**Background**

Jobbing shops and plate fabricators drill, tap and bore workpieces too heavy to shift under a fixed spindle. They need a floor-standing radial arm drill: the work stays put and the spindle goes to each hole. We plan 120 machines a year.

**Goals**

- Reach holes from 400 to 1,150 mm from the column's face.
- Swing round the column without limit, with a push of at most 100 N at the arm's end.
- Bring the spindle nose anywhere from 500 to 1,500 mm above the base's working surface.
- Raise the arm by power, through its full travel in two minutes. It must not drop if power fails or the lift wears out.
- Drill 50 mm holes from solid in mild steel: 10 kN thrust, 200 N·m torque.
- Feed 250 mm in one stroke, by hand or power. The spindle stays where it is left.
- Spindle speeds from 75 to 1,300 rpm, reversible for tapping; power feeds from 0.12 to 0.5 mm a turn.
- Hold small work on a slotted table of at least 600 x 550 mm, and heavy work on the base itself.

**Constraints**

- Tools have Morse 4 shanks. Customers' clamps fit 22 mm T-slots with M20 bolts.
- Supply: 440 V, three-phase, 60 Hz.
- Indoor use, one shift a day, among chips and cutting oil.
- Height at most 3.2 m with the arm fully raised; mass at most 4.6 t, for customers' cranes.
- Works cost at most 28,000 US dollars.
- We are a medium-sized machine-tool builder with machining, gear cutting, grinding, welding, sheet-metal work, painting and assembly. Foundries, forges, moulders, heat treaters and catalogue suppliers are within normal reach.

---

**What a 50 mm drill asks of a long arm**

I add a fifth to the thrust for a blunt drill and design for 12 kN. At about 20 m/min a 50 mm drill turns at 126 rpm, where 200 N·m takes 2.6 kW. A 3.7 kW, 1,750 rpm motor leaves about 1 kW for losses and feed.

The spindle runs 200 mm in front of the column's axis and up to 1,394 mm along the arm, a radius of 1,408 mm. The thrust therefore bends the column with 12 x 1.408 = 17 kN·m. Idle, the load reverses: I allow 1.8 t for everything on the arm, centred about 0.65 m out, or roughly 12 kN·m.

**Swinging 1.8 t with one hand**

The simplest column is one fixed post, with the arm's barrel both sliding and turning on it. The barrel bears on two lands 454 mm apart, so 12 kN·m presses about 26 kN on each. With friction of 0.1 at 140 mm radius, that takes some 730 N·m to turn, over 400 N at the arm's end. It fails the 100 N limit.

So I use two columns. A fixed mast, 220 mm across with a 31 mm wall, stands in a cast stump. A 280 mm outer column turns on it, on a taper roller bearing at the foot and a ball bearing at the top. The arm slides on the outer column and a key stops it turning there. The bearings are about 2.05 m apart, so they see only 8 kN sideways at full thrust. The mast's root carries 17 kN·m at 22 MPa, which S235 takes easily. Both columns are bought heavy tube, ground where they slide or seat: cheaper than long cored castings, and the outer one is C45 because the arm slides on it.

A split band clamps the swing joint. An eight-way slip ring at the mast's top carries the supply, since a plain cable would limit the turns.

**Raising the arm and keeping it up**

A screw turned from the cap would put its motor and wiring nearly 3 m up. I hang a fixed Tr 40 x 7 screw from the cap, in tension, and turn a bronze nut in the arm. Its lead angle is 3.5 degrees, against a friction angle near 7, so the arm stays put without power. A second nut follows 3 mm below, unloaded, and catches the arm if the first thread wears out.

A 0.75 kW gear motor at 100 rpm drives the nut through 32 and 36 teeth: 89 rpm x 7 mm = 0.62 m/min. With barrel friction I allow 21 kN, which needs about 64 N·m of the motor's 72. A flat on the arm clamp's screw works a switch, so the lift runs only when the clamp is free.

**Taking power to a head that moves**

A motor on the head would save the long shaft. It would also add 36 kg to what the operator winds along, at the far end of the arm. Behind the column the same motor helps to balance the arm, so I accept the shaft.

The speed reduction goes in the head, and the shaft carries only 20 N·m. Whirling sizes it. The sliding bevel gear steadies the shaft in the head, but with the head fully out 1.71 m remains free. Taking those supports as hinges, a solid 40 mm bar whirls near 1,650 rpm, below the motor's speed. A 40 x 6 tube reaches about 2,000, or 1,900 with its two grooves cut. I choose the tube.

An inverter with one fixed ratio would be simpler, but geared for 1,300 rpm it gives only 27 N·m at the spindle. Sliding gears, three by two, give 65, 126, 219, 436, 840 and 1,463 rpm. At the lowest speed the 19-tooth pinion carries 2.85 kN on a 16 mm face of module 2.5, about 230 MPa in bending, so the speed gears are case-hardened 16MnCr5. A reversing switch serves tapping.

**Pushing 12 kN and stopping where it is left**

Thrust passes from the spindle through a roller thrust bearing to an 85 mm quill, then through its module 3 rack to a 17-tooth pinion. The round quill gives only 31 mm of tooth width at the pitch line: 12,000 / (31 x 3 x 0.30) = 430 MPa if one tooth takes it all. Plain C45 would be at its limit, so quill and pinion are case-hardened too.

The pinion needs 306 N·m. A 200 N pull on a front lever, about 200 mm long, gives 1.6 kN at the drill, enough for small holes. For large ones the levers close a toothed clutch to a 72-tooth bronze worm wheel. Its worm then needs about 10 N·m, and a 15 N·m electromagnetic clutch feeds it. Six change-gear pairs give 0.10 to 0.65 mm a turn. The worm's 3.6 degree lead locks it.

With the worm disengaged, the quill still has to stay put. A weight of about 27 kg, whose own rack meets the pinion's other side, balances quill, spindle and chuck over the whole stroke. A spring's pull would change along the way.

**Iron, bar and plate**

At 120 a year, wooden patterns pay and dies do not. Base, stump, arm, table and housings are sand-cast iron, with 1 to 2 degrees of draft on most faces and 3 mm of stock on most machined ones. A welded base would need long seams and stress relief before milling. The arm is a closed box because the spindle's offset twists it; openings in its back let the core out.

The ways are separate C45 bars, induction hardened and ground, because rollers carry the head and would mark soft iron. They are screwed and dowelled to milled pads. Most levers are cut from plate by laser. Shafts are turned or ground bar or tube, and spur gears are hobbed. Motors, bearings, electromagnetic clutch, pump, switches and lift screw are bought.

The table has three 22 mm slots and comes off with four M20 bolts. These hold in T-slots in the base, under a 12 mm steel plate that keeps chips out.

**Putting it together**

Base and stump come first, then clamp band, mast, skirt and outer column. The arm is lowered on with its lift gear, and screw, top bearing, slip ring and cap follow. The head is built aside and slides on from the arm's free end, so the outer stop screw, the long shaft and its end bracket go on afterwards.

**Check against the brief**

- Reach: met, 351 to 1,268 mm from the column's face. In the arm's lowest 110 mm the spindle must stay beyond about 385 mm, or the head's gear tray meets the skirt.
- Swing: unlimited, met; the 100 N push is to be tested.
- Nose height: met, 425 to 1,746 mm above the base plate, and 12 mm more once that is off.
- Lift: 1,016 mm in 98 s by calculation. Holding without power and the safety nut are provided. To be tested with the head fully out, where the motor's margin is thin.
- 50 mm drilling: torque is available. The parts worked out above carry 12 kN; the whole load path is to be tested.
- Stroke: met by hand, 305 mm. Partly met under power: the depth dial turns once in 160 mm and its dog trips the feed at each turn, so for a longer cut the dog must be unscrewed, or wound past the switch and the feed restarted. The dial must be geared down 2 to 1, for 320 mm a turn. The balance is to be tested.
- Speeds and feeds: met, 65 to 1,463 rpm, reversible, and 0.10 to 0.65 mm a turn.
- Table: met, 723 x 635 mm.
- Work on the base: partly met. The plate offers only the table's four bolt holes, with the table off. It must go, which bares the base's 22 mm slots to clamps, and to chips. The table's bolts must then be 10 mm shorter, or they meet the slots' floor before they clamp.
- Morse 4 and supply: met, with a 31.27 mm socket tapering 1 in 19.254 and 440 V three-phase motors; the main one's 1,750 rpm is a 60 Hz speed. T-slots: met on the table's top; the two in its side are 14 mm and must be 22, in a thicker wall.
- Chips and cutting oil: partly met. The starter box has a door seal and cable glands, but the ways have no wipers; the saddle must carry some.
- One shift a day: not shown. The life of the bearings, lift nut and worm wheel must be worked out.
- Height: met, 2,861 mm with the arm raised, at the starter box's uprights.
- Mass: estimated at 4.1 t, to be weighed.
- Cost: not costed, so the 28,000 US dollars stay open until every part is priced. Bought tube, six speeds and laser-cut levers serve it.

Some weak spots remain. Six speeds leave steps of up to 2 to 1. At full thrust and reach the mast alone would bend 1.4 mm at its top and lift the spindle about 1 mm; the clamped band should reduce that, but only a test will show how much. The shaft's whirling margin is small and needs a run-up at both ends of head travel. It must be a 50 x 6 tube, with larger bearings, bevel and coupling: 1,900 x √((50² + 38²) / (40² + 28²)) = 2,440 rpm. There is no switch at the end of the feed stroke: if the depth dog has not tripped the feed first, the electromagnetic clutch can press the quill on its stop with about 18 kN before it slips. A limit switch must free it before the stop, and a second one before the upper stop, since the feed runs upward when the spindle is reversed. The ways have no wipers or taper gib; the lower gib needs a taper strip to take up wear. The chuck has no guard. It needs one that stops the spindle when opened, and the bare long shaft needs a cover.

Next:

1. Bring these changes into the model that follows, which has none of them yet.
2. Don't release it without the new shaft, both guards, both limit switches, dial gears, open base slots, 22 mm slots in the table's side, shorter table bolts, taper gib and wipers, nor before it is costed and the life of its bearings, lift nut and worm wheel worked out.

design.py (build123d, millimetres) builds the pieces and their assembly, and ends with product, the parts list, where each made piece names the folder of its shop programs. Its other words: bodies: what moves as one, the first standing still; joins: how the copies of a body hold; joints: a tree, each at 0 in the pose drawn; stops: copies that meet at the end of a range; loops: pins that close a linkage; couples: gears, screws, belts and cables; followers: pushed along until they touch; springs: their two ends; cables: drawn only; order: each copy with the way it comes from, and how far; show: about six seconds of the product at work; along: threaded on before the wire is fixed; carries: the load of its use; yearly: how many are made in a year; spec: the ratings, loads, sizes and flows of such a product. Part 1 of 5:

FILE: design.py
"""Radial arm drill with a 4 ft arm and an 11 in column."""
from math import acos, asin, atan, atan2, cos, degrees, pi, radians, sin, tan

from build123d import *

UP, DOWN, LEFT, RIGHT, FRONT, BACK = map(Vector, [(0, 0, 1), (0, 0, -1), (-1, 0, 0), (1, 0, 0), (0, -1, 0), (0, 1, 0)])
CUT = Mode.SUBTRACT
DRAFT, STOCK = 1.5, 3  # castings: taper from the parting, machining stock
PLAY, TIGHT, SEAT, BACKLASH = 0.06, 0.04, 0.012, 0.1  # running fit, press fit, k6 bearing seat, backlash in modules
BIG_TIGHT, BIG_SEAT, LEAD_IN = 0.09, 0.03, 1.5  # press fits and bearing seats of the column
PITCH = {4: 0.7, 5: 0.8, 6: 1, 8: 1.25, 10: 1.5, 12: 1.75, 16: 2, 20: 2.5, 24: 3}
CLEAR = {4: 4.5, 5: 5.5, 6: 6.6, 8: 9, 10: 11, 12: 13.5, 16: 17.5, 20: 22, 24: 26}
FIXTURE = 9  # holes by which a casting is held on the machine table
KEYS = {5: (5, 3), 6: (6, 3.5), 8: (7, 4), 12: (8, 5)}  # DIN 6885 keys by width: height, depth in the shaft
ARM_SPLINE, SPINDLE_SPLINE = (8, 3), (12, 4.5)

# Base and table
BASE_X, BASE_Y, BASE_H, LEDGE, PLATE_T = (-500, 1640), 475, 178, 90, 12
SLOT_PITCH, SLOT, SMALL_SLOT = 228, (22, 22, 37, 16), (14, 14, 23, 9)  # DIN 650 T-slots: throat, its depth, width, height
PLATE_SCREWS = [(x, y) for x in (440, 1383) for y in (-SLOT_PITCH, SLOT_PITCH)]
TABLE_AT, FOOT_H, PEDESTAL_H, TOP_T = Vector(975, -140, BASE_H + PLATE_T), 45, 382, 78
TABLE_BOLTS = [(x, y - TABLE_AT.Y) for x in (-264, 264) for y in (-SLOT_PITCH, 0)]
TOP_SCREWS = [(x, y) for x in (-170, 170) for y in (-120, 120)]
STAND_AT, CASE, STAND_H, RAIL_T = Vector(-430, 40, BASE_H), (130, 290), 575, 8
CORD_CLAMP, EARTH = Vector(-300, 215, BASE_H), Vector(-300, 170, BASE_H)
RAIL_X, RAIL_HOLE, STAND_STATION = 52, 178, Vector(-18, -CASE[1] / 2, 505)
MAIN_SWITCH = Vector(-CASE[0] / 2, 78, 480)

# Column
COLUMN_D, JOURNAL_D, TUBE_WALL = 280, 430, 20.5
MAST_D, MAST_WALL, SLIP_RING_D, FOOT_BEARING, TOP_BEARING = 220, 31, 160, (300, 51), (270, 24)  # bearings: outside, width
FLANGE_T, SHOULDER, STUMP_H, BAND_H, MAST_DEEP = 70, 397, 487, 180, 185
FLANGE_BOLTS = [(r * cos(radians(a)), r * sin(radians(a))) for a in range(0, 360, 45) for r in [272 if a % 180 else 212]]
SKIRT_Z, SKIRT_H, BOSS_H, TUBE_SEAT, CAP_Z, CAP_SEAT, CAP_LUG = BASE_H + STUMP_H, 347, 380, 90, 2682, 50, 95
TUBE_L, MAST_L = CAP_Z + CAP_SEAT - SKIRT_Z - TUBE_SEAT, CAP_Z + CAP_SEAT + 2 + TOP_BEARING[1] - SKIRT_Z + MAST_DEEP
MAST_SEATS, CROWN_Z, CAP_H = [(0, MAST_DEEP + FOOT_BEARING[1]), (MAST_L - TOP_BEARING[1], MAST_L)], 320, 166
CROWN_HOLES, CAP_HOLES = ([(r * cos(radians(a)), r * sin(radians(a))) for a in range(first, 360, 60)] for r, first in ((190, 45), (46, 30)))
BAND_TURN, BAND_SCREW_X, LUG, SLIT, COLUMN_NECK, ARM_NECK = 20, -270, 55, 14, 205, 152
SCREW_XY, SCREW_D, SCREW_PITCH, SCREW_L, NUT_H, GUARD_D = (203, 50), 40, 7, 1360, 30, 46  # Tr 40 x 7
SCREW_TOP, SCREW_PIN_Z = CAP_Z + CAP_LUG + NUT_H + 6, 48

# Arm; heights from ARM_Z
ARM_Z, BARREL_R, BARREL_Z, ARM_TIP, ARM_BACK, ARM_UNDER = 1300, 185, (-5, 575), 1727, 160, 40
ARM_ROOT = [(40, -168, -172, 385, 567), (120, -128, -146, 385, 567), (200, -72, -110, 385, 567), (300, -35, -88, 385, 567)]  # x, wall, bulge, crease, top
ARM_BEAM = [ARM_ROOT[-1], (540, -35, -85, 385, 567), (780, -35, -80, 375, 560), (1020, -35, -72, 360, 526), (1260, -35, -52, 355, 462),
            (1480, -35, -37, 290, 372), (1620, -35, -37, 230, 306), (1735, -35, -37, 220, 296)]
WAY_X, WAY_FACE, WAY_T, LIP = 288, -100, 40, 18
LOWER_WAY, UPPER_WAY, RACK_Z = (33, 126), (237, 308), 212
WINDOWS, WAY_SCREW_Z, RACK_SCREW_Z, STOP_X = (420, 800, 1180, 1560), (90, 260), 228, (302, 1695)
WAY_DOWELS = WINDOWS[0] + 22, WINDOWS[-1] - 22
ARM_SCREW, BINDER_Z, KEY_W, KEY_Z, INTERLOCK_Y, INTERLOCK_FLAT = (-214, 222), (100, 490), 20, (480, 540), -36, 9.5
LIFT_Z, COVER_Z, COVER_T, LIFT_TEETH = 502, 560, 20, (36, 32)
LIFT_NUT_H, SAFETY_NUT_H, SAFETY_GAP, NUT_PINS = 84, 40, 3, [(0, -28), (0, 28)]
LIFT_MOTOR = (SCREW_XY[0] + 1.25 * sum(LIFT_TEETH), SCREW_XY[1])
LIFT_POSTS = [(LIFT_MOTOR[0] + 52 * cos(radians(a)), LIFT_MOTOR[1] + 52 * sin(radians(a))) for a in (-100, 0, 100)]
LIFT_INLET = 185, ARM_BACK
COVER_SCREWS = [(x, y) for x in (225, 368) for y in (-18, 118)]
SHAFT_Y, SHAFT_Z, SHAFT_X, SHAFT_D, SHAFT_BEARING = 280, 365, (-525, 1780), 40, (68, 15)
DUCT_X, DUCT_Z, DUCT, DUCT_SCREW_X = (120, 1050), 452, (200, 40, 4), (400, 680, 960)  # cable tray over the arm shaft
DUCT_CLIPS = [(150, ARM_BACK + y) for y in (40, 120)]
MOTOR_X, MOTOR_H, MOTOR_SHAFT, RISER_H = -600, 114.3, 28.575, 80  # NEMA frame 184T
MOTOR_FEET = [(MOTOR_X - x, SHAFT_Y + y) for x in (70, 210) for y in (-95, 95)]
PAD_Z, SHELF_BACK, PILLOW_X, PILLOW_W = SHAFT_Z - MOTOR_H - RISER_H, 420, -400, 110
RISER_SCREWS = [(MOTOR_X - x, SHAFT_Y + y) for x in (65, 215) for y in (-55, 55)]
SHELF_SCREWS = [(x, z) for x in (-330, -292) for z in (28, 92)]
SHELF_Y, SHELF_DOWELS = LUG + STOCK, [(-338, 60), (-282, 60)]
SHELF_HOLES = [(-400, 0), (-400, 100), (-760, 90)]
UPRIGHT_X, UPRIGHT_Z, BOX_Z, BOX, BOX_T = (-865, -495), (20, 95), 480, (530, 550, 200), 2
BOX_X, BOX_SCREW, GLANDS = sum(UPRIGHT_X) / 2, 170, (-200, -120, 120, 200)
TIP_SCREWS = [(0, 210), (0, 260), (125, 235)]
BARREL_PLATE = Plane((200 * cos(radians(-53)), 200 * sin(radians(-53)), 502), (sin(radians(53)), cos(radians(53)), 0), (cos(radians(53)), -sin(radians(53)), 0))
CAP_PCD = [(50 * cos(radians(a)), 50 * sin(radians(a))) for a in (0, 120, 240)]

# Head; origin on the spindle's axis at ARM_Z
HEAD_X, HEAD_Y, STROKE, THRUST = 840, -200, 305, 12000
WAY_Y, JOINT_Y, FACE_Y, SADDLE_X = WAY_FACE - HEAD_Y, -135, -290, (-140, 295)
LID_Z, TRAY_Z, TRAY_FLOOR, CASE_BACK, ROOF_Z, HOOD_Z = (7.9, LOWER_WAY[0] - 0.1), -115, -103, 640, (283, 306), 435
SPINDLE_D, NOSE_Z, QUILL_D, QUILL_L, THRUST_BEARING = 63.5, -130, 85, 362, (62, 18)
QUILL_Z, MORSE = LID_Z[1] + STROKE, (31.27, 19.254, 107)  # Morse 4 socket: mouth, taper, depth
M, QUILL_M, PINION_TEETH, FEED_TEETH, WORM_TEETH, WORM_D = 2.5, 3, 17, 54, 72, 48  # feed gearing
FEED_X, FEED_Z, WORM_Y = QUILL_D / 2 - QUILL_M + QUILL_M * PINION_TEETH / 2, 132, -220
PINION_Z, WORM_Z = FEED_Z + 4 * FEED_TEETH, FEED_Z - (3 * WORM_TEETH + WORM_D) / 2
WEIGHT_D, WEIGHT_FLAT, WEIGHT_L = 110, 44, 395  # it balances quill, spindle and chuck
WEIGHT_X = FEED_X + QUILL_M * PINION_TEETH / 2 - QUILL_M + WEIGHT_FLAT
FEED_BOX_X, FEED_BOX_TOP, TRAY_Y, OIL_PORT = (-163, 198), 365, JOINT_Y + 1.6, (-70, -88)
FEED_BOX_SCREWS, FEED_BOX_DOWELS = [(-147, 66), (-147, 345), (183, 306), (183, -58)], [(-154, 110), (188, 244)]
FRONT_SCREWS = [(x, z) for x in (-132, 166) for z in (432, 718)]
FITTINGS, POINTER = [(127, 12), (-4, -26), (100, -55)], (-58, FEED_Z)
SIGHT_GLASS, FEED_SWITCH, STRIP = (-37, 325), (163, 228), (5, 428, 206, 18)
FACE_PLATES = {"speed": (73, 318, 100, 70), "feed": (-112, 148, 72, 138)}  # centre, width, height
HEAD_STATION, REVERSER = Vector(FEED_BOX_X[0], -215, 207), (90, 90)
GIB_X, GIB_L, GIB_TOP, ROLLER_X, ROLLER_D, GIB_SCREW_X = (-40, 222), 70, 345, (-100, 276), 35, (-60, 50, 160)
GIB_SCREW_U, GIB_FOOT, ROLLER_Z, ROLLER_WALL, HEAD_CLIP = (-21, 21), 6, UPPER_WAY[1] + ROLLER_D / 2, 18, (-110, WAY_Y - 30, 570)
TRAVERSE_X, TRAVERSE_TEETH, TRAVERSE_Y = 248, (24, 14), 33
TRAVERSE_Z = RACK_Z + M - M * TRAVERSE_TEETH[0] / 2
WHEEL_AT = Vector(TRAVERSE_X, TRAVERSE_Y, TRAVERSE_Z - M / 2 * (TRAVERSE_TEETH[0] + TRAVERSE_TEETH[1] / cos(pi / 4)))
WHEEL_WAY = (RIGHT + FRONT).normalized()
TRAVERSE_SCREWS = [(x, z) for x in (220, 284) for z in (84, 222)]

# Speed box: 3 x 2 sliding gears give 65, 126, 219, 436, 840 and 1463 rpm
TRIPLE, LAY, DOUBLE, LOW_PINION, FINAL = (37, 17, 27), (37, 57, 47), (31, 69), 19, (20, 64, 44)
FACE, SHIFT, LAY_Z, FINAL_Z, FINAL_M, SLEEVE_D, BEVEL = 16, 34, 150, -88, 5, 88, (6, 16)
BEND = 4.5 * 360 / LOW_PINION  # between the two centre lines
SPAN = M * (TRIPLE[1] + LAY[1]) / 2, M * (LAY[1] + DOUBLE[0]) / 2
LAY_TURN = degrees(atan2(SPAN[1] * sin(radians(BEND)), SPAN[0] + SPAN[1] * cos(radians(BEND))))
IDLER = Vector(0, FINAL_M * (FINAL[1] + FINAL[2]) / 2)
OUTPUT = IDLER + BACK * FINAL_M * (FINAL[0] + FINAL[1]) / 2
LAYSHAFT = OUTPUT - RIGHT.rotate(Axis.Z, LAY_TURN - BEND) * SPAN[1]
INPUT = LAYSHAFT - RIGHT.rotate(Axis.Z, LAY_TURN) * SPAN[0]
ROD_X, ROD_Z, SHIFT_TEETH, SHIFTER_D, DETENT_Z, DIMPLE = -117, -25, 20, 20, 288, 8
ROD_L, SHIFT_TUBE_L, SPEED_TURN = CASE_BACK - FACE_Y + 57, 734, 234
SHIFTERS = [Vector(ROD_X + side * (M * SHIFT_TEETH / 2 - M + SHIFTER_D / 2), y) for side, y in ((-1, 410), (1, 426))]
FORK_Z = LAY_Z + 2 * FACE + 1 + SHIFT, LAY_Z + 3 * FACE + 2 + SHIFT
CASE_SCREWS = [(-157, -100), (-157, 45), (172, -100), (172, 57)], [(x, y) for x in (-190, 135) for y in (394, 614)]
CASE_DOWELS, HOOD_DOWELS = ([(-157, -62), (172, -66)], [(-190, 420), (135, 588)]), [(-43, 400), (-43, 545)]
HOOD_X, HOOD_SCREWS = (-208, -28), [(x, y) for x in (-184, -126) for y in (396, 545)]
DRAINS = [(x, y) for x in (-150, 120) for y in (150, 560)]
ROOF_HOLES, LID_HOLES = [(110, 430), (110, 580), (-150, 605), (30, 410)], [(-175, 320), (150, 320)]
OIL_PIPE, OIL_HOLES, FILLER, OIL_LEVEL = (-190, 525), [(-118, 514), (-66, 510)], (95, 505), (198, 300, -90)
PUMP_SCREWS = [LAYSHAFT + BACK * y for y in (-32, 32)]

# Power feed from the drive sleeve: a sliding key picks 0.65, 0.43, 0.30, 0.21, 0.15 or 0.10 mm a turn
TAKE_OFF, CHANGE, CHANGE_M, CHANGE_Z, CHANGE_STEP, CHOSEN = (52, 25, 46), (25, 33, 41, 49, 57, 65), 1.5, 165, 12, 2
STARTS, SMALL_WORM_D, SMALL_TEETH, SELECTOR_TEETH, KEY_ROD_D = 2, 30, 20, 46, 12
SMALL_HELIX = -degrees(asin(STARTS * M / SMALL_WORM_D))  # left hand
SMALL_PITCH = pi * M / cos(radians(SMALL_HELIX))
KEY_SHAFT = Vector(-92, WORM_Y + (SMALL_WORM_D + SMALL_TEETH * SMALL_PITCH / pi) / 2)
CONE_SHAFT = KEY_SHAFT + BACK * CHANGE_M * (CHANGE[0] + CHANGE[-1]) / 2
IDLER_SPAN = TAKE_OFF[0] + TAKE_OFF[1], TAKE_OFF[1] + TAKE_OFF[2]
IDLER_LEAN = degrees(acos((IDLER_SPAN[0] ** 2 + CONE_SHAFT.length ** 2 - IDLER_SPAN[1] ** 2) / (2 * IDLER_SPAN[0] * CONE_SHAFT.length)))
FEED_IDLER = CONE_SHAFT.normalized().rotate(Axis.Z, IDLER_LEAN) * IDLER_SPAN[0]
KEY_PIN_Z, CHANGE_TOP = [CHANGE_Z + 3 + k * CHANGE_STEP for k in range(len(CHANGE))], CHANGE_Z + len(CHANGE) * CHANGE_STEP
BRACKET_AT, BRACKET, BRACKET_SCREWS = Vector(-103, JOINT_Y - 32.5, 42), (62, 65, 106.8), [(-122, 52), (-122, 132)]
SELECTOR, SELECTOR_TURN = (KEY_SHAFT.X - KEY_ROD_D / 2 + 1 - SELECTOR_TEETH / 2, 280), 6 * 360 / SELECTOR_TEETH
SELECTOR_STEP, SELECTOR_BALL, SELECTOR_SCREWS = degrees(2 * CHANGE_STEP / SELECTOR_TEETH), 20, (-30, 30)
MAGNET_Z = -117, -95  # along the worm
WHEEL_HOLES = [(x, y) for x in (-30, 30) for y in (-30, 30)]

# Feed clutch, levers and depth dial; z is measured to the front from the spindle's axis
DOGS, DOG_R, DOG_H, DOG_GAP, CLUTCH_THROW = 48, (62, 75), 4.5, 0.57, 6  # teeth of the serrated plates
HUB_Z, HUB_H, WEB_Z, PIVOT_R, PIVOT_Z, HEEL, CANT, ROOT = 301, 91, (370, 388), 50, 356, 17.25, 18, (38, 20)
CLUTCH_DETENT_Z, LEVER_L, LEVER_THROW = 341, 111, 2 * degrees(asin(CLUTCH_THROW / 2 / HEEL))
FEED_TURN, WORM_WHEEL_TURN = -180 / FEED_TEETH, -degrees(30 * sin(atan(3 / WORM_D)) / (3 * WORM_TEETH))
DIAL_D, DIAL_T, DIAL_SEAT, DIAL_SCREW, TRIP_TURN, TRIP_LEAD = 174, 13, (100, 29), (60, 21), 41, (101, 0)
TRIP_SCREWS = [(TRIP_LEAD[0], y) for y in (-10, 10)]

KEYSEATS = {  # the shaft's diameter, the key's width, where it starts on the shaft, its length
    "column clamp": (24, 8, COLUMN_NECK + 3, 14), "arm clamp": (24, 8, ARM_NECK + 1, 14), "head clamp": (16, 5, 51, 14),
    "rod pinion": (16, 5, 217, 14), "range lever": (16, 5, ROD_L - 18, 14), "tube pinion": (25, 5, 3, 14), "speed lever": (25, 5, SHIFT_TUBE_L - 17, 14),
    "triple": (25, 8, 98, 100), "bevel": (25, 8, 290, 22), "lay gears": (30, 8, 118, 45), "double": (25, 8, 240, 100), "output gear": (25, 8, 20, 28),
    "spindle gear": (SLEEVE_D, 12, 1, 28), "feed gear": (40, 12, 1.7 - JOINT_Y, 22), "feed clutch": (40, 12, 244, 63), "lever hub": (30, 8, WEB_Z[0] + 2, 14),
    "power clutch": (17, 5, -125, 14), "feed wheel": (25, 8, FEED_BOX_X[1] - FEED_X + 79, 28), "traverse wheel": (20, 6, 163, 28),
    "change gears": (20, 5, CHANGE_Z + 1, 70), "selector": (16, 5, 5.5 - FACE_Y, 14)}

FEATURES = []  # the making features of each piece, in the order in which it is built


def at(point, way=UP, turn=0):
    """The place of a round piece: its z along way, turned about it."""
    return Plane(point, UP if way.X else RIGHT, way).location * Rot(0, 0, turn)


def level(z):
    return Plane.XY.offset(z)


def front(y):
    return Plane.XZ.offset(-y)


def side(x):
    return Plane.YZ.offset(x)


def on(plane, points):
    return [plane.from_local_coords(p) for p in points]


def outline(*corners):
    """A face through corners (x, y) or (x, y, radius)."""
    area = sum(a[0] * b[1] - a[1] * b[0] for a, b in zip(corners, corners[1:] + corners[:1]))
    face = Face(Wire.make_polygon([c[:2] for c in corners[::1 if area > 0 else -1]]))
    for c in corners:
        if len(c) > 2 and c[2]:
            face = face.fillet_2d(c[2], [face.vertices().sort_by_distance((*c[:2], 0))[0]])
    return face


def rect(x0, x1, y0, y1, r=0):
    return outline((x0, y0, r), (x1, y0, r), (x1, y1, r), (x0, y1, r))


def disc(d, x=0, y=0):
    return Face(Wire.make_circle(d / 2, Plane((x, y, 0))))


def raised(plane, face, *depths, edge=0, draft=DRAFT, mode=Mode.ADD):
    """Extrudes a face from a plane with draft, to one side or both, and rounds its far edge."""
    solids = []
    for depth in depths:
        solid = Solid.extrude_taper(face, UP * abs(depth), draft) if draft else Solid.extrude(face, UP * abs(depth))
        solid = solid.fillet(edge, solid.faces().sort_by(Axis.Z)[-1].edges()) if edge else solid
        solids.append(plane.location * (solid if depth > 0 else solid.mirror(Plane.XY)))
    add(solids[0].fuse(solids[1]) if solids[1:] else solids, mode=mode)


def block(x0, x1, y0, y1, z0, z1, mode=Mode.ADD):
    add(Solid.make_box(x1 - x0, y1 - y0, z1 - z0, Plane((x0, y0, z0))), mode=mode)


def rod(d, length, point=(0, 0, 0), way=UP, mode=Mode.ADD):
    add(at(point, way) * Solid.make_cylinder(d / 2, length), mode=mode)


def revolved(*corners, place=Location(), mode=Mode.ADD):
    """Revolves corners (radius, z) or (radius, z, fillet)."""
    add(place * Solid.revolve(Plane.XZ * outline(*corners), 360, Axis.Z), mode=mode)


def hexagon(flats, z0, z1, mode=Mode.ADD):
    with BuildSketch(level(z0)) as s:
        RegularPolygon(flats / 2, 6, major_radius=False)
    extrude(s.sketch, z1 - z0, mode=mode)


def steps(z, *rows):
    """A profile (d, z) from rows (d, up to z) or, for a cone, (d, up to z, d there)."""
    points = []
    for d, top, *end in rows:
        points += [p for p in ((d, z), (end[0] if end else d, top)) if p not in points[-1:]]
        z = top
    return points


def turned(outside, inside=None):
    inside = inside or [(0, outside[0][1]), (0, outside[-1][1])]
    revolved(*[(d / 2, z) for d, z in outside + inside[::-1]])
    FEATURES.append(("turned", outside, inside))


def sawn(section, length, z=0):
    """A length of stock along z."""
    kind, w, h, wall = section["type"], *(section.get(k, 0) for k in ("w", "h", "wall"))
    if kind in ("round", "tube"):
        face = disc(section["d"]) - disc(section["d"] - 2 * wall) if wall else disc(section["d"])
    elif kind == "angle":
        face = outline((0, 0), (w, 0), (w, wall), (wall, wall), (wall, h), (0, h))
    elif kind == "channel":
        face = rect(-w / 2, w / 2, 0, h) - rect(wall - w / 2, w / 2 - wall, wall, h)
    else:
        face = rect(-w / 2, w / 2, -h / 2, h / 2, section.get("r", 0))
        face = face - rect(wall - w / 2, w / 2 - wall, wall - h / 2, h / 2 - wall, section["r"] - wall) if wall else face
    extrude(level(z) * face, length)
    FEATURES.append(("sawn", section, z, z + length))


def plate(face, thickness):
    extrude(face, thickness, UP)
    FEATURES.append(("plate", face, thickness))


def cast(piece, *cores):
    """Ends the pattern: the cores are taken out, and all that follows is machined."""
    body = piece.part
    for core in cores:
        add(core.part, mode=CUT)
    FEATURES.append(("cast", body, [core.part for core in cores], piece.part))


def flat(way, *box):
    """A milled face or step; the cutter comes from way."""
    block(*box, mode=CUT)
    FEATURES.append(("flat", way, box))


def bore(way, point, d, depth, boss=0):
    """A milled bore with a flat floor, or the ring round a boss; the cutter comes from way."""
    extrude(at(point, way) * (disc(d) - disc(boss) if boss else disc(d)), depth, -way, mode=CUT)
    FEATURES.append(("bore", way, Vector(point), d, depth, boss))


def lead_in(way, z, d):
    """A 30 degree chamfer at the mouth of a bore that a tube is pressed into."""
    revolved((0, 0), (d / 2 + LEAD_IN, 0), (d / 2 - LEAD_IN, 2 * LEAD_IN / tan(radians(30))), (0, 2 * LEAD_IN / tan(radians(30))), place=at(UP * z, -way), mode=CUT)
    FEATURES.append(("lead", way, z, d))

def slots(way, lines, width, depth, undercut=None):
    """Milled slots with round ends, or with an undercut (width, height) at their floor."""
    cutters = []
    for start, end in lines:
        run = Vector(end) - start
        for w, height in [(width, depth)] + [undercut] * bool(undercut):
            with BuildSketch(Plane(run / 2 + start, run, way).offset(-depth), mode=Mode.PRIVATE) as s:
                SlotCenterToCenter(run.length, w)
            cutters.append(Solid.extrude(s.sketch.face(), way * height))
        FEATURES.append(("slot", way, Vector(start), Vector(end), width, depth, undercut))
    add(cutters, mode=CUT)


def drill(d, depth, way, points, kind="plain", blind=False, sink=0):
    """Holes along way; kind: plain, tap, ream or fixture. Blind holes end in the drill's point."""
    tip = (d - PITCH[d] if kind == "tap" else d) / 2
    mouth = [(sink / 2, 0), (d / 2, (sink - d) / 2)] if sink else [(d / 2, 0)]
    foot = [(tip, depth)] * (kind == "tap") + [(0, depth + 0.6 * tip)] if blind else [(0, depth)]
    hole = Solid.revolve(Plane.XZ * outline((0, 0), *mouth, (d / 2, depth), *foot), 360, Axis.Z)
    add([at(p, way) * hole for p in points], mode=CUT)
    FEATURES.extend(("hole", kind, Vector(p), way, d, depth, blind, sink) for p in points)


def tapped(d, depth, way, points):
    drill(d, depth, way, points, "tap", blind=True)


def dowelled(d, depth, way, points):
    drill(d, depth, way, points, "ream", blind=True)


def keyed(d, w, z0, z1, both=False):
    """A broached keyway toward +x in a bore, or one on either side."""
    to, half = round(d) / 2 + KEYS[w][0] - KEYS[w][1] + 0.3, (w + PLAY) / 2
    block(-to * both, to, -half, half, z0, z1, CUT)
    FEATURES.append(("keyed", 2 * half, to, both, z0, z1))


def keyseat(*names):
    for d, w, z, length in map(KEYSEATS.get, names):
        slots(RIGHT, [((d / 2 + 0.1, 0, z + w / 2), (d / 2 + 0.1, 0, z + length - w / 2))], w, KEYS[w][1] + 0.1)


def splined(d, size, play, z0, z1, turns=(0,)):
    """A broached bore that slides on a shaft's grooves."""
    w, deep = size
    face = disc(d + play).cut(*[rect(d / 2 - deep, d, (play - w) / 2, (w - play) / 2).rotate(Axis.Z, a) for a in turns]).face()
    extrude(level(z0) * face, z1 - z0, UP, mode=CUT)
    FEATURES.append(("splined", face, z0, z1))


def pilot(d, size, z0, z1):
    """The hole that a splined bore is broached from."""
    return steps(z0, (round(d - 2 * size[1] - 0.1, 1), z1))


def spline(d, size, z0, z1, ways=(RIGHT,)):
    for to in ways:
        slots(to, [(to * (d / 2 + 0.1) + UP * z0, to * (d / 2 + 0.1) + UP * z1)], size[0], size[1] + 0.3)


def gap(m, z, helix=0):
    """The room between two 20 degree involute teeth, about +x, as a hob with corners of 0.2 modules leaves it."""
    slant, lean = cos(radians(helix)), tan(radians(20))
    r, half = m * z / 2 / slant, m * (pi / 2 + BACKLASH) / 2

    def cut(deep, wide, slope):
        across = deep * slope * slant
        return Vector(r - deep, across).rotate(Axis.Z, degrees((wide / slant - across) / r))

    root = [cut(m * (1.05 + 0.2 * cos(a)), half - m * (1.25 * lean + 0.14 - 0.2 * sin(a)), tan(a)) for a in map(radians, (0, 53, 70))]
    steep = 1 + (slant / lean) ** 2
    tip = (r - (r * r + steep * ((r + 1.05 * m) ** 2 - r * r)) ** 0.5) / steep
    flank = [root[2]] + [cut(h, half - h * lean, 1 / lean) for h in (0, tip)]
    left = [*(Edge.make_three_point_arc(*points) for points in (root, flank)), Edge.make_line(flank[2], (r + 2 * m, 0))]
    return Face(Wire([*left, *(e.mirror(Plane.XZ) for e in left), Edge.make_line(root[0], (root[0].X, -root[0].Y))]))


def teeth(m, z, z0, z1, helix=0):
    twist, face = degrees(sin(radians(helix)) / (m * z / 2)), gap(m, z, helix)  # degrees a millimetre
    if abs(helix) > 5:
        one = Solid.extrude_linear_with_rotation(Pos(0, 0, z0 - 1) * face.rotate(Axis.Z, -twist), (0, 0, z0 - 1), UP * (z1 - z0 + 2), twist * (z1 - z0 + 2))
    else:
        run = Vector(0, tan(radians(helix)), 1) * (z1 - z0)
        one = Solid.extrude(Pos(0, -run.Y / 2, z0) * face, run).rotate(Axis.Z, twist * (z1 - z0) / 2)
    add([one.rotate(Axis.Z, 360 * k / z) for k in range(z)], mode=CUT)
    FEATURES.append(("teeth", m, z, z0, z1, helix))


def tooth_gap(m, x, pitch, high=1.1):
    """The straight-sided gap of a rack or worm, open toward +x, on the pitch line x."""
    half, lean = (pitch / 2 + m * BACKLASH) / 2, tan(radians(20))
    return Plane.XZ * outline(*[(x + h * m, s * (half + h * m * lean)) for h, s in ((-1.25, -1), (high, -1), (high, 1), (-1.25, 1))])


def rack(m, x, z0, count, width):
    """Rack teeth toward +x on the pitch line x; the first gap starts at z0."""
    one = Solid.extrude(Pos(0, width / 2) * tooth_gap(m, x, pi * m), FRONT * width)
    add([Pos(0, 0, z0 + (k + 0.5) * pi * m) * one for k in range(count)], mode=CUT)
    FEATURES.append(("rack", m, x, z0, count))


def worm_thread(m, d, pitch, turns, starts=1, left=False):
    lead = starts * pitch
    turn = Solid.sweep(tooth_gap(m, d / 2, pitch, 1.15), Wire([Edge.make_helix(lead, lead, d / 2, lefthand=left)]), is_frenet=True)
    for k in turns:
        add(Pos(0, 0, (k + 0.5) * pitch) * turn, mode=CUT)


def dogs(way, z, turn):
    """Radial gaps between the square teeth of a clutch plate; their floor lies at z."""
    half = DOG_GAP * 180 / DOGS
    gap_face = outline(*[polar(r, turn + a) for r, a in ((DOG_R[0] - 1, -half), (DOG_R[1] + 1, -half), (DOG_R[1] + 1, half), (DOG_R[0] - 1, half))])
    one = Solid.extrude(level(z) * gap_face, way * (DOG_H + 1))
    add([one.rotate(Axis.Z, 360 * k / DOGS) for k in range(DOGS)], mode=CUT)
    FEATURES.append(("dogs", way, z, turn))


def ticks(lines, z):
    slots(UP, [((*a, z), (*b, z)) for a, b in lines], 1.5, 0.4)


def polar(r, angle):
    return r * cos(radians(angle)), r * sin(radians(angle))


def mesh(z1, turn, z2, toward):
    """The turn of a gear that lies toward that angle from a gear of z1 teeth."""
    return toward + 180 + 180 / z2 - (turn - toward) * z1 / z2


# ---- Base, table and stand

def t_slots(way, lines, size=SLOT):
    slots(way, lines, size[0], size[1] + size[3], size[2:])


def make_base():
    (x0, x1), y = BASE_X, BASE_Y
    with BuildPart() as p:
        raised(level(LEDGE), outline((x0, -y, 30), (x1, -y, 130), (x1, y, 130), (x0, y, 30)), BASE_H + STOCK - LEDGE)
        raised(level(LEDGE), rect(x0, 255, -y, y, 30), -LEDGE)
        raised(level(LEDGE), rect(x0 - 100, x1 + 100, 16 - y, y - 16, 50), -LEDGE)
        with BuildPart(mode=Mode.PRIVATE) as core:  # box ribs
            raised(level(0), rect(x0 + 20, x1 - 20, 30 - y, y - 30, 20), -30, draft=5)
            for k in range(5):
                a, b = x0 + 28 + 421 * k, x0 + 429 + 421 * k
                for s in (-1, 1):
                    raised(level(0), outline((a, s * 10, 12), (b, s * 10, 12), (b, s * (y - 34), 70 if k == 4 else 12), (a, s * (y - 34), 12)), BASE_H - 46, edge=6, draft=0)
            for x in (x0 - 78, x1 - 10):
                raised(level(0), rect(x, x + 88, 45 - y, y - 45, 20), LEDGE - 28, edge=10)
                raised(level(0), rect(x, x + 88, 45 - y, y - 45, 20), -30, draft=5)
        with BuildPart(mode=Mode.PRIVATE) as trays:
            for s in (-1, 1):  # coolant trays beside the column
                corners = [(x0 + 35, s * (y - 35), 25), (200, s * (y - 35), 25), (200, s * 345, 20), (-110, s * 345, 150), (-290, s * 255, 60), (x0 + 35, s * 255, 25)]
                raised(level(BASE_H + STOCK), outline(*corners), -15, draft=20)
        add(trays.part, mode=CUT)
        cast(p, core)
        drill(FIXTURE, 28, DOWN, [(x, v, LEDGE) for x in (x0 - 45, x1 + 45) for v in (-330, -110, 110, 330)], "fixture")
        flat(UP, x0 - 90, x1 + 90, -y - 90, y + 90, BASE_H, BASE_H + 20)
        t_slots(UP, [((x1 + 30, k * SLOT_PITCH, BASE_H), (340, k * SLOT_PITCH, BASE_H)) for k in (-1, 0, 1)])  # under the work plate
        tapped(20, 38, DOWN, on(level(BASE_H), FLANGE_BOLTS))
        tapped(8, 18, DOWN, [CORD_CLAMP, EARTH])
        tapped(10, 24, DOWN, [STAND_AT + (u * RAIL_X, v * RAIL_HOLE) for u in (-1, 1) for v in (-1, 1)])
    return p.part


def make_work_plate():
    x, y = BASE_X[1] - 4, BASE_Y - 4
    with BuildPart() as p:
        plate(outline((265, -y, 6), (x, -y, 126), (x, y, 126), (265, y, 6)), PLATE_T)
        drill(CLEAR[12], PLATE_T, DOWN, on(level(PLATE_T), PLATE_SCREWS), sink=27)
        drill(CLEAR[20], PLATE_T, DOWN, [(TABLE_AT.X + u, TABLE_AT.Y + v, PLATE_T) for u, v in TABLE_BOLTS])
    return p.part


def make_table_pedestal():
    w, half, top = 232, 200, PEDESTAL_H + 6
    with BuildPart() as p:
        raised(front(0), outline((-w, 8, 8), (w, 8, 8), (w, top, 12), (-w, top, 12)), half, -half, edge=5, draft=1.1)
        for s in (-1, 1):
            raised(front(0), rect(s * 255 - 42, s * 255 + 42, -6, FOOT_H + 6, 10), half + 12, -half - 12, draft=1.1)
        with BuildPart(mode=Mode.PRIVATE) as core:
            raised(front(half - 22), rect(26 - w, w - 26, 38, PEDESTAL_H - 28, 25), 2 * half - 44, draft=0)
            raised(front(0), rect(-135, 135, 100, 308, 50), half + 40, -half - 40)
            revolved((0, -w - 60), (90, -w - 40), (90, w + 40), (0, w + 60), place=at((0, 0, 215), RIGHT))
        cast(p, core)
        drill(CLEAR[12], 40, DOWN, on(level(top), TOP_SCREWS), "fixture")
        drill(FIXTURE, 34, UP, on(level(6), [(x / 2, y) for x, y in TOP_SCREWS]), "fixture")
        drill(20, 34, UP, on(level(6), TOP_SCREWS))  # for the key
        drill(20, 40, DOWN, on(level(top), [(x / 2, y) for x, y in TOP_SCREWS]))
        flat(UP, -320, 320, -300, 300, PEDESTAL_H, top + 5)
        for x in (-400, w + 4):
            flat(UP, x, x + 396 - w, -300, 300, FOOT_H, FOOT_H + 10)
        flat(DOWN, -400, 400, -300, 300, -10, 0)
        drill(CLEAR[20], FOOT_H, DOWN, on(level(FOOT_H), TABLE_BOLTS))
    return p.part


def make_table_top():
    x0, x1, y0, y1, apron = -372, 351, -260, 375, 290
    with BuildPart() as p:
        raised(level(TOP_T + STOCK), rect(x0, x1, y0, y1 + 40, 10), -TOP_T - 2 * STOCK)
        raised(level(TOP_T + STOCK), rect(x0, x1, y1 - 40, y1 + 40, 10), -TOP_T - STOCK - apron)
        with BuildPart(mode=Mode.PRIVATE) as back_core:
            add(p.part)
            split(bisect_by=front(y1 + STOCK), keep=Keep.BOTTOM)
        with BuildPart(mode=Mode.PRIVATE) as core:  # ribs
            raised(level(-STOCK), rect(x0 + 20, x1 - 20, y0 + 20, y1 - 42, 20), -30, draft=5)
            for a, b in ((x0 + 24, -184), (-156, 156), (184, x1 - 24)):
                for c, d in ((y0 + 24, -12), (12, y1 - 46)):
                    raised(level(-STOCK), rect(a, b, c, d, 12), 37, edge=6)
        cast(p, core, back_core)
        drill(FIXTURE, TOP_T - 28, DOWN, [(x, 57 + y, TOP_T + STOCK) for x in (-270, -80, 80, 270) for y in (-170, 170)], "fixture")  # they drain the slots
        flat(UP, x0 - 90, x1 + 90, y0 - 90, y1 + 90, TOP_T, TOP_T + 10)
        t_slots(UP, [((x1 + 30, y, TOP_T), (x0 - 30, y, TOP_T)) for y in (57 - 170, 57, 57 + 170)])
        flat(BACK, x0 - 90, x1 + 90, y1, y1 + 20, -apron - 90, TOP_T + 90)
        t_slots(BACK, [((x1 + 30, y1, z), (x0 - 30, y1, z)) for z in (-50, -200)], SMALL_SLOT)
        flat(DOWN, x0 - 90, x1 + 90, y0 - 90, y1 - 46, -10, 0)
        tapped(12, 26, UP, on(level(0), TOP_SCREWS))
    return p.part


def make_stand_case():
    with BuildPart() as p:
        sawn(dict(type="box", w=CASE[0], h=CASE[1], wall=4, r=8), STAND_H - 70, 70)
        drill(5, 4, BACK, [STAND_STATION + UP * z for z in (-48, 48)], "tap")
        drill(22, 4, BACK, [STAND_STATION, (8, -CASE[1] / 2, 125)])
        drill(5, 4, RIGHT, [MAIN_SWITCH + UP * z for z in (-50, 50)], "tap")
        drill(22, 4, RIGHT, [MAIN_SWITCH + UP * z for z in (-20, 20)])
    return p.part


def make_stand_lid():
    with BuildPart() as p:
        plate(rect(-CASE[0] / 2 - 4, CASE[0] / 2 + 4, -CASE[1] / 2 - 4, CASE[1] / 2 + 4, 4), 3)
    return p.part


def make_stand_leg():
    with BuildPart() as p:
        sawn(dict(type="angle", w=20, h=20, wall=4), STAND_H - RAIL_T)
    return p.part


def make_stand_bar():
    with BuildPart() as p:
        sawn(dict(type="rect", w=20, h=5), CASE[0])
    return p.part


def make_stand_rail():
    with BuildPart() as p:
        plate(rect(-25, 25, -RAIL_HOLE - 18, RAIL_HOLE + 18, 8), RAIL_T)
        drill(CLEAR[10], RAIL_T, DOWN, [(0, y, RAIL_T) for y in (-RAIL_HOLE, RAIL_HOLE)])
    return p.part


# ---- Column

def arch(w, z0, z1):
    return outline((-w / 2, z0), (w / 2, z0), (w / 2 - 8, z1, w / 2 - 12), (8 - w / 2, z1, w / 2 - 12))


def make_stump():
    top, seat, wall = STUMP_H - 2, STUMP_H - MAST_DEEP, 258
    with BuildPart() as p:
        revolved((0, -STOCK), (312, -STOCK), (310, FLANGE_T, 8), (240, FLANGE_T, 10), (232, SHOULDER + STOCK, 4), (220.5, SHOULDER + STOCK), (218, top), (134, top), (132, STUMP_H + STOCK), (0, STUMP_H + STOCK))
        raised(side(0), arch(200, FLANGE_T - 5, 315), wall + 5, -wall - 5, draft=0)
        raised(level(-STOCK), rect(-wall, wall, -400, 400), top + 20, mode=Mode.INTERSECT)
        with BuildPart(mode=Mode.PRIVATE) as core:
            raised(level(-STOCK), disc(584) & rect(20 - wall, wall - 20, -300, 300), 36, draft=0)
            for angle in range(0, 180, 45):  # ribs under the bolts
                raised(level(-STOCK), rect(-320, 320, -20, 20).rotate(Axis.Z, angle), 36, draft=0, mode=CUT)
            revolved((0, -50), (181, -50), (186, -STOCK), (186, FLANGE_T), (208, FLANGE_T + 40), (204, SHOULDER - 45), (190, SHOULDER - 20), (190, top - 43), (182, top - 35),
                     (148, top - 35), (140, top - 43), (140, seat - 14), (84, seat - 14), (84, seat + STOCK), (MAST_D / 2 - 4, seat + STOCK), (MAST_D / 2 - 4, top + 5), (MAST_D / 2 - 8, top + 40), (0, top + 40))
            raised(side(0), arch(140, FLANGE_T, 285), wall, -wall, draft=0)
        cast(p, core)
        drill(FIXTURE, 36, DOWN, [(*polar(166, a), top) for a in range(30, 360, 60)], "fixture")
        bore(UP, (0, 0, STUMP_H + STOCK), 280, STOCK)
        bore(UP, (0, 0, top), 520, top - SHOULDER, JOURNAL_D - PLAY)
        bore(UP, (0, 0, STUMP_H), MAST_D + BIG_SEAT - BIG_TIGHT, MAST_DEEP)
        lead_in(UP, STUMP_H, MAST_D)
        flat(DOWN, -400, 400, -400, 400, -10, 0)
        drill(CLEAR[20], FLANGE_T, UP, on(level(0), FLANGE_BOLTS))
        drill(13, 30, LEFT.rotate(Axis.Z, BAND_TURN), [(*polar(JOURNAL_D / 2, BAND_TURN), SHOULDER + 40)])
    return p.part


def make_mast():
    with BuildPart() as p:  # the inner column's upper part is a tube of its own
        sawn(dict(type="tube", d=MAST_D + 1, wall=MAST_WALL), MAST_L)
        for z0, z1 in MAST_SEATS:
            extrude(level(z0) * (disc(MAST_D + 2) - disc(MAST_D + BIG_SEAT)), z1 - z0, UP, mode=CUT)
        rod(SLIP_RING_D - BIG_SEAT, 30, UP * MAST_L, DOWN, CUT)
    return p.part


def make_clamp_band():
    h = BAND_H / 2
    with BuildPart() as p:
        with BuildPart(mode=Mode.PRIVATE) as pad:
            raised(front(-200), rect(-150, 10, -52, 52, 50), 60, draft=0)
            raised(level(0), disc(500), h, -h, mode=Mode.INTERSECT)
        raised(level(0), disc(488), h, -h, edge=3)
        add(pad.part)
        with BuildPart(mode=Mode.PRIVATE) as lug:
            raised(front(70), outline((-305, -38, 25), (-225, -86), (-225, 86), (-305, 38, 25)), 140, draft=0)
            raised(level(0), rect(-320, -200, -LUG, LUG), h, -h, mode=Mode.INTERSECT)
        add(lug.part)
        with BuildPart(mode=Mode.PRIVATE) as core:
            raised(level(0), disc(JOURNAL_D - 4), h + 30, -h - 30)
            block(-310, -200, -SLIT / 2, SLIT / 2, -h, h)
        cast(p, core)
        drill(FIXTURE, BAND_H, DOWN, [(*polar(229, a), h) for a in range(30, 360, 60)], "fixture")
        bore(UP, (0, 0, h), JOURNAL_D, BAND_H + 0.5)
        drill(CLEAR[24], LUG - SLIT / 2, BACK, [(BAND_SCREW_X, -LUG, 0)], sink=40)
        drill(24, LUG - SLIT / 2, FRONT, [(BAND_SCREW_X, LUG, 0)], "tap")
        drill(12, 32, LEFT, [(244, 0, 40 - h)], "tap")
    return p.part


def make_skirt():
    ring, crown, r, (cup, deep) = BAND_H + SHOULDER - STUMP_H + 1, CROWN_Z, COLUMN_D / 2, FOOT_BEARING
    with BuildPart() as p:
        revolved((0, 2), (218, 2), (220.5, ring - STOCK), (235, ring - STOCK), (238.5, 219), (240.5, 220), (242, 285), (241, crown, 30), (158, crown + 3, 6), (157, SKIRT_H + STOCK), (0, SKIRT_H + STOCK))
        raised(level(285), disc(74, *SCREW_XY), BOSS_H + STOCK - 285)
        raised(level(285), rect(190, 268, 11, 89, 10), 55, edge=5)
        with BuildPart(mode=Mode.PRIVATE) as core:
            revolved((0, -40), (190, -40), (194, 2), (194, ring + 15), (214, ring + 45), (214, crown - 40), (206, crown - 32), (182, crown - 32), (174, crown - 40), (174, 2), (cup / 2 - 4, 2), (cup / 2 - 4, deep - STOCK),
                     (118, deep - STOCK), (118, TUBE_SEAT + STOCK), (r - 4, TUBE_SEAT + STOCK), (r - 4, SKIRT_H + STOCK), (r - 8, SKIRT_H + 45), (0, SKIRT_H + 45))
        cast(p, core)
        drill(FIXTURE, 38, DOWN, on(level(crown + 3), CROWN_HOLES), "fixture")
        bore(DOWN, (0, 0, 0), cup - BIG_SEAT, deep)
        bore(DOWN, (0, 0, deep), cup - 26, 3)
        bore(DOWN, (0, 0, 0), 520, ring, JOURNAL_D - PLAY)
        bore(UP, (0, 0, SKIRT_H + STOCK), 330, STOCK)
        bore(UP, (0, 0, SKIRT_H), COLUMN_D - BIG_TIGHT, SKIRT_H - TUBE_SEAT)
        lead_in(UP, SKIRT_H, COLUMN_D)
        bore(UP, (*SCREW_XY, BOSS_H + STOCK), 76, STOCK)
        bore(UP, (*SCREW_XY, BOSS_H), GUARD_D - TIGHT, 40)
    return p.part


def make_column():
    with BuildPart() as p:
        sawn(dict(type="tube", d=COLUMN_D, wall=TUBE_WALL), TUBE_L)
        slots(BACK, [((0, COLUMN_D / 2, TUBE_L + 20), (0, COLUMN_D / 2, 640))], KEY_W + PLAY, 6)
    return p.part


def make_cap():
    with BuildPart() as p:
        revolved((0, -STOCK), (174, -STOCK), (171, 100, 20), (98, 128, 20), (86, CAP_H, 30), (0, CAP_H))
        raised(level(-STOCK), disc(88, *SCREW_XY), CAP_LUG + STOCK, edge=4)
        raised(level(-STOCK), rect(140, 200, 12, 80, 5), CAP_LUG - 7)
        with BuildPart(mode=Mode.PRIVATE) as core:
            revolved((0, -40), (132, -40), (136, -STOCK), (136, CAP_SEAT - STOCK), (131, CAP_SEAT - STOCK), (131, 73), (123, 73), (121, 88), (100, 102), (66, 112), (62, 134), (56, 140), (0, 140))
        cast(p, core)
        drill(FIXTURE, 30, DOWN, on(level(CAP_H), CAP_HOLES), "fixture")
        flat(DOWN, -260, 330, -260, 260, -10, 0)
        bore(DOWN, (0, 0, 0), COLUMN_D - BIG_TIGHT, CAP_SEAT)
        lead_in(DOWN, 0, COLUMN_D)
        bore(DOWN, (0, 0, CAP_SEAT), TOP_BEARING[0] - BIG_SEAT, TOP_BEARING[1] + 2)
        drill(41, CAP_LUG, UP, [(*SCREW_XY, 0)])
        drill(20, 30, DOWN, [(0, 0, 170)], "ream")
        drill(12, 36, BACK, [(0, -175, 25)], "tap")
        dowelled(10, 78, FRONT, [(SCREW_XY[0], SCREW_XY[1] + 44, SCREW_PIN_Z)])  # the screw's cross pin
        drill(22, 95, FRONT, [(0, 175, 90)])  # cable outlet
    return p.part


def make_screw_guard():
    with BuildPart() as p:
        sawn(dict(type="tube", d=GUARD_D, wall=2.5), 480)
    return p.part


def clamp_screw(neck, seat):
    turned([(21, -2 * LUG)] + steps(1.5 - 2 * LUG, (24, -8), (24, 0, 40), (40, neck), (24 + TIGHT, neck + seat)))


def make_column_clamp_screw():
    with BuildPart() as p:
        clamp_screw(COLUMN_NECK, 20)
        keyseat("column clamp")
    return p.part


def make_arm_clamp_screw():
    with BuildPart() as p:
        clamp_screw(ARM_NECK, 16)
        keyseat("arm clamp")
        slots(LEFT, [((-12.5, -14, -LUG - INTERLOCK_Y), (-12.5, 14, -LUG - INTERLOCK_Y))], 12, 12.5 - INTERLOCK_FLAT)  # cam of the lift's interlock
    return p.part


def lever(hub, hole, key, length, tip, t, stud=8):
    """A flat lever along +x, keyed to its shaft, with a thread for its knob."""
    with BuildPart() as p:
        plate((disc(hub) + outline((0, -0.42 * hub), (length, -tip / 2, 3), (length, tip / 2, 3), (0, 0.42 * hub))).face(), t)
        drill(hole, t, UP, [(0, 0, 0)], "ream")
        keyed(hole, key, 0, t)
        if stud:
            tapped(stud, 22, LEFT, [(length, 0, t / 2)])
    return p.part


def make_column_clamp_lever():
    return lever(70, 24, 8, 290, 26, 20, 12)


def make_arm_clamp_lever():
    return lever(56, 24, 8, 245, 22, 16)

# ---- Arm

def arm_section(x, wall, bulge, crease, top):
    k, fall = min((top - crease) / 180, 1), tan(radians(2))
    return side(x) * outline((wall, ARM_UNDER - wall * fall, 8), (0, ARM_UNDER), (ARM_BACK, ARM_UNDER + ARM_BACK * fall, 22), (ARM_BACK, top - ARM_BACK * fall, 22),
                             (0, top), (bulge, top + bulge * fall, 38 * k), (bulge, crease + 55 * k, 40 * k), (wall, crease, 30 * k))


def make_arm():
    (z0, z1), r, pad = BARREL_Z, COLUMN_D / 2, WAY_FACE + WAY_T
    with BuildPart() as p:
        revolved((0, z0 - 8), (BARREL_R - 6, z0 - 8), (BARREL_R - 5, z0), (BARREL_R, z0 + 7), (BARREL_R, z1 - 7), (BARREL_R - 5, z1), (BARREL_R - 6, z1 + 8), (0, z1 + 8))
        with BuildPart(mode=Mode.PRIVATE) as rib:
            raised(front(-100), outline((-105, 25, 10), (125, 25, 10), (125, 135, 10), (70, 135, 20), (48, 540, 25), (-48, 540, 25), (-70, 135, 20), (-105, 135, 10)), 100)
            rod(2 * BARREL_R + 16, 600, mode=Mode.INTERSECT)
        add(rib.part)
        for rows in (ARM_ROOT, ARM_BEAM):
            loft([arm_section(*row) for row in rows])
        raised(front(0), rect(-200, ARM_TIP + 6, z0 - 6, z1 + 6), 200, -200, draft=1.1, mode=Mode.INTERSECT)
        for a, b in ((LOWER_WAY[0] + LIP + 2, LOWER_WAY[1]), (RACK_Z, UPPER_WAY[1] - LIP - 2)):
            raised(front(-25), rect(220, ARM_TIP + 4, a, b, 6), -25 - pad + STOCK)
        for a, b in ((44, 128), (214, 310)):
            raised(front(-30), rect(120, WAY_X - 2, a, b, 30), 68, edge=24)
        raised(BARREL_PLATE, rect(-56, 56, -50, 50, 6), -30, draft=0)
        raised(front(0), rect(-250, -150, 35, 545, 25), LUG, -LUG, edge=8)
        raised(front(0), rect(-355, -150, 0, 200, 20), -LUG, edge=8)
        raised(front(LUG - 5), rect(-347, -250, 8, 150, 12), LUG - 5 - SHELF_Y - STOCK)
        raised(front(-160), disc(36, 72, 77), 28, edge=3)  # oiling boss
        raised(front(0), rect(SCREW_XY[0] - 38, SCREW_XY[0] + 30, 0, 60, 6), -SCREW_XY[1] - 38)  # collar round the screw guard
        with BuildPart(mode=Mode.PRIVATE) as barrel_core:
            revolved((0, z0 - 90), (r - 4, z0 - 50), (r - 4, z0 + 115), (r + 5, z0 + 125), (r + 5, z1 - 125), (r - 4, z1 - 115), (r - 4, z1 + 50), (0, z1 + 90))
            raised(front(0), rect(-380, -100, z0 - 30, z1 + 30, 10), SLIT / 2, -SLIT / 2, draft=5)
        with BuildPart(mode=Mode.PRIVATE) as beam_core:
            loft([side(min(x, ARM_TIP - 30)) * rect(min(wall + 24, -15) if x < 300 else -15, ARM_BACK - 20, ARM_UNDER + 24, top - (38 if x < 600 else 26), 10)
                  for x, wall, _, _, top in ARM_ROOT[1:] + ARM_BEAM[1:]], ruled=True)
            rod(2 * BARREL_R - 16, 600, mode=CUT)
            rod(106, 460, (*SCREW_XY, 66))
            for x in WINDOWS:
                raised(front(ARM_BACK - 25), rect(x - 36, x + 36, 70, 280, 30), -65)
        cast(p, barrel_core, beam_core)
        drill(FIXTURE, 21, BACK, [(x, -36, 170) for x in WINDOWS], "fixture")
        for z, way in ((568, DOWN), (ARM_UNDER, UP)):
            drill(FIXTURE, 42, way, [(x, y, z) for x in (480, 580) for y in (15, 110)], "fixture")
        flat(FRONT, WAY_X, ARM_TIP + 100, -120, pad, -50, 380)
        flat(FRONT, ARM_TIP, ARM_TIP + 100, pad, ARM_BACK + 0.5, -50, 400)
        for way, z in ((DOWN, z0), (UP, z1)):
            bore(way, Vector(0, 0, z) + way * 8, 2 * BARREL_R - 4, 8)
            bore(way, (0, 0, z), COLUMN_D + PLAY, 126)
        flat(UP, 150, 392, -260, 260, COVER_Z, z1 + 10)
        flat(BACK, -450, -205, SHELF_Y, SHELF_Y + 10, -90, 250)
        bore(UP, (*SCREW_XY, COVER_Z), 104, 36)
        bore(UP, (*LIFT_MOTOR, COVER_Z), 126, 36)
        block(-(KEY_W + PLAY) / 2, (KEY_W + PLAY) / 2, 0, r + 7, z0 - 1, z1 + 1, CUT)
        drill(CLEAR[8], 40, FRONT, [(0, BARREL_R, z) for z in KEY_Z])
        drill(GUARD_D + 2, ARM_UNDER + 28, UP, [(*SCREW_XY, 0)])
        drill(28, 22, FRONT, [(*LIFT_INLET, 120)])
        tapped(12, 32, DOWN, on(level(COVER_Z), COVER_SCREWS))
        drill(CLEAR[12], 46, BACK, [(x, pad, z) for x in WINDOWS for z in WAY_SCREW_Z])
        drill(10, 46, BACK, [(x, pad, z) for x in WAY_DOWELS for z in WAY_SCREW_Z], "ream")
        drill(CLEAR[8], 46, BACK, [(x, pad, RACK_SCREW_Z) for x in WINDOWS[1:3]])
        tapped(8, 20, BACK, [(x, pad, RACK_SCREW_Z) for x in STOP_X])
        for d, heights, sink in ((24, ARM_SCREW[1:], 40), (20, BINDER_Z, 0)):
            drill(CLEAR[d], LUG - SLIT / 2, BACK, [(ARM_SCREW[0], -LUG, z) for z in heights], sink=sink)
            drill(d, LUG - SLIT / 2, FRONT, [(ARM_SCREW[0], LUG, z) for z in heights], "tap")
        drill(12, 27, RIGHT, [(ARM_SCREW[0] - 38, INTERLOCK_Y, ARM_SCREW[1])], "tap")
        tapped(16, 36, FRONT, on(front(SHELF_Y), SHELF_SCREWS))
        dowelled(10, 36, FRONT, on(front(SHELF_Y), SHELF_DOWELS))
        drill(8, 20, FRONT, [(x, ARM_BACK, DUCT_Z + 22) for x in DUCT_SCREW_X], "tap")
        tapped(10, 22, LEFT, on(side(ARM_TIP), TIP_SCREWS))
        tapped(4, 10, -BARREL_PLATE.z_dir, on(BARREL_PLATE, plate_screws(104)))
        tapped(4, 10, BACK, [(375 + x, -35, 165) for x, _ in plate_screws(100)])
    return p.part


def way(heights, screw_z):
    """Its z runs along the arm, its x points down; separate hardened bars."""
    with BuildPart() as p:
        sawn(dict(type="rect", w=heights[1] - heights[0], h=WAY_T), ARM_TIP - WAY_X)
        tapped(12, 32, FRONT, [(sum(heights) / 2 - screw_z, WAY_T / 2, x - WAY_X) for x in WINDOWS])
        dowelled(10, 22, FRONT, [(sum(heights) / 2 - screw_z, WAY_T / 2, x - WAY_X) for x in WAY_DOWELS])
    return p.part


def make_lower_way():
    return way(LOWER_WAY, WAY_SCREW_Z[0])


def make_upper_way():
    return way(UPPER_WAY, WAY_SCREW_Z[1])


def make_traverse_rack():
    high, wide = UPPER_WAY[0] - RACK_Z, WAY_T - 3
    x = RACK_Z + high / 2 - RACK_SCREW_Z
    with BuildPart() as p:
        sawn(dict(type="rect", w=high, h=wide), ARM_TIP - WAY_X)
        drill(CLEAR[8], wide, FRONT, [(x, wide / 2, s - WAY_X) for s in STOP_X])
        tapped(8, 30, FRONT, [(x, wide / 2, s - WAY_X) for s in WINDOWS[1:3]])
        rack(M, high / 2 - M, (HEAD_X + TRAVERSE_X - WAY_X) % (pi * M), 182, wide)
    return p.part


def make_column_key():
    with BuildPart() as p:
        sawn(dict(type="rect", w=KEY_W, h=12), 100, KEY_Z[0] - 20)
        drill(8, 12, FRONT, [(0, 6, z) for z in KEY_Z], "tap")
    return p.part


def make_lift_nut():
    top = COVER_Z + COVER_T - LIFT_Z
    with BuildPart() as p:  # Tr 40 x 7, held both ways in the cover
        turned(steps(0, (M * (LIFT_TEETH[0] + 2), 25), (70, COVER_Z - 13 - LIFT_Z), (55, top + 0.3), (52, top + 2.45), (55, LIFT_NUT_H)), steps(0, (SCREW_D, LIFT_NUT_H)))
        teeth(M, LIFT_TEETH[0], 0, 25)
        dowelled(6, 15, UP, on(level(0), NUT_PINS))
    return p.part


def make_safety_nut():
    with BuildPart() as p:  # runs unloaded under the lift nut and catches the arm if that wears through
        turned(steps(0, (72, SAFETY_NUT_H)), steps(0, (SCREW_D, SAFETY_NUT_H)))
        drill(CLEAR[6], 22, DOWN, on(level(SAFETY_NUT_H), NUT_PINS), blind=True)
    return p.part


def gear(m, z, width, hole, key=0):
    """A plain spur gear."""
    with BuildPart() as p:
        turned(steps(0, (m * (z + 2), width)), steps(0, (hole, width)))
        if key:
            keyed(hole, key, 0, width)
        teeth(m, z, 0, width)
    return p.part


def make_lift_pinion():
    return gear(M, LIFT_TEETH[1], 25, 20, 6)
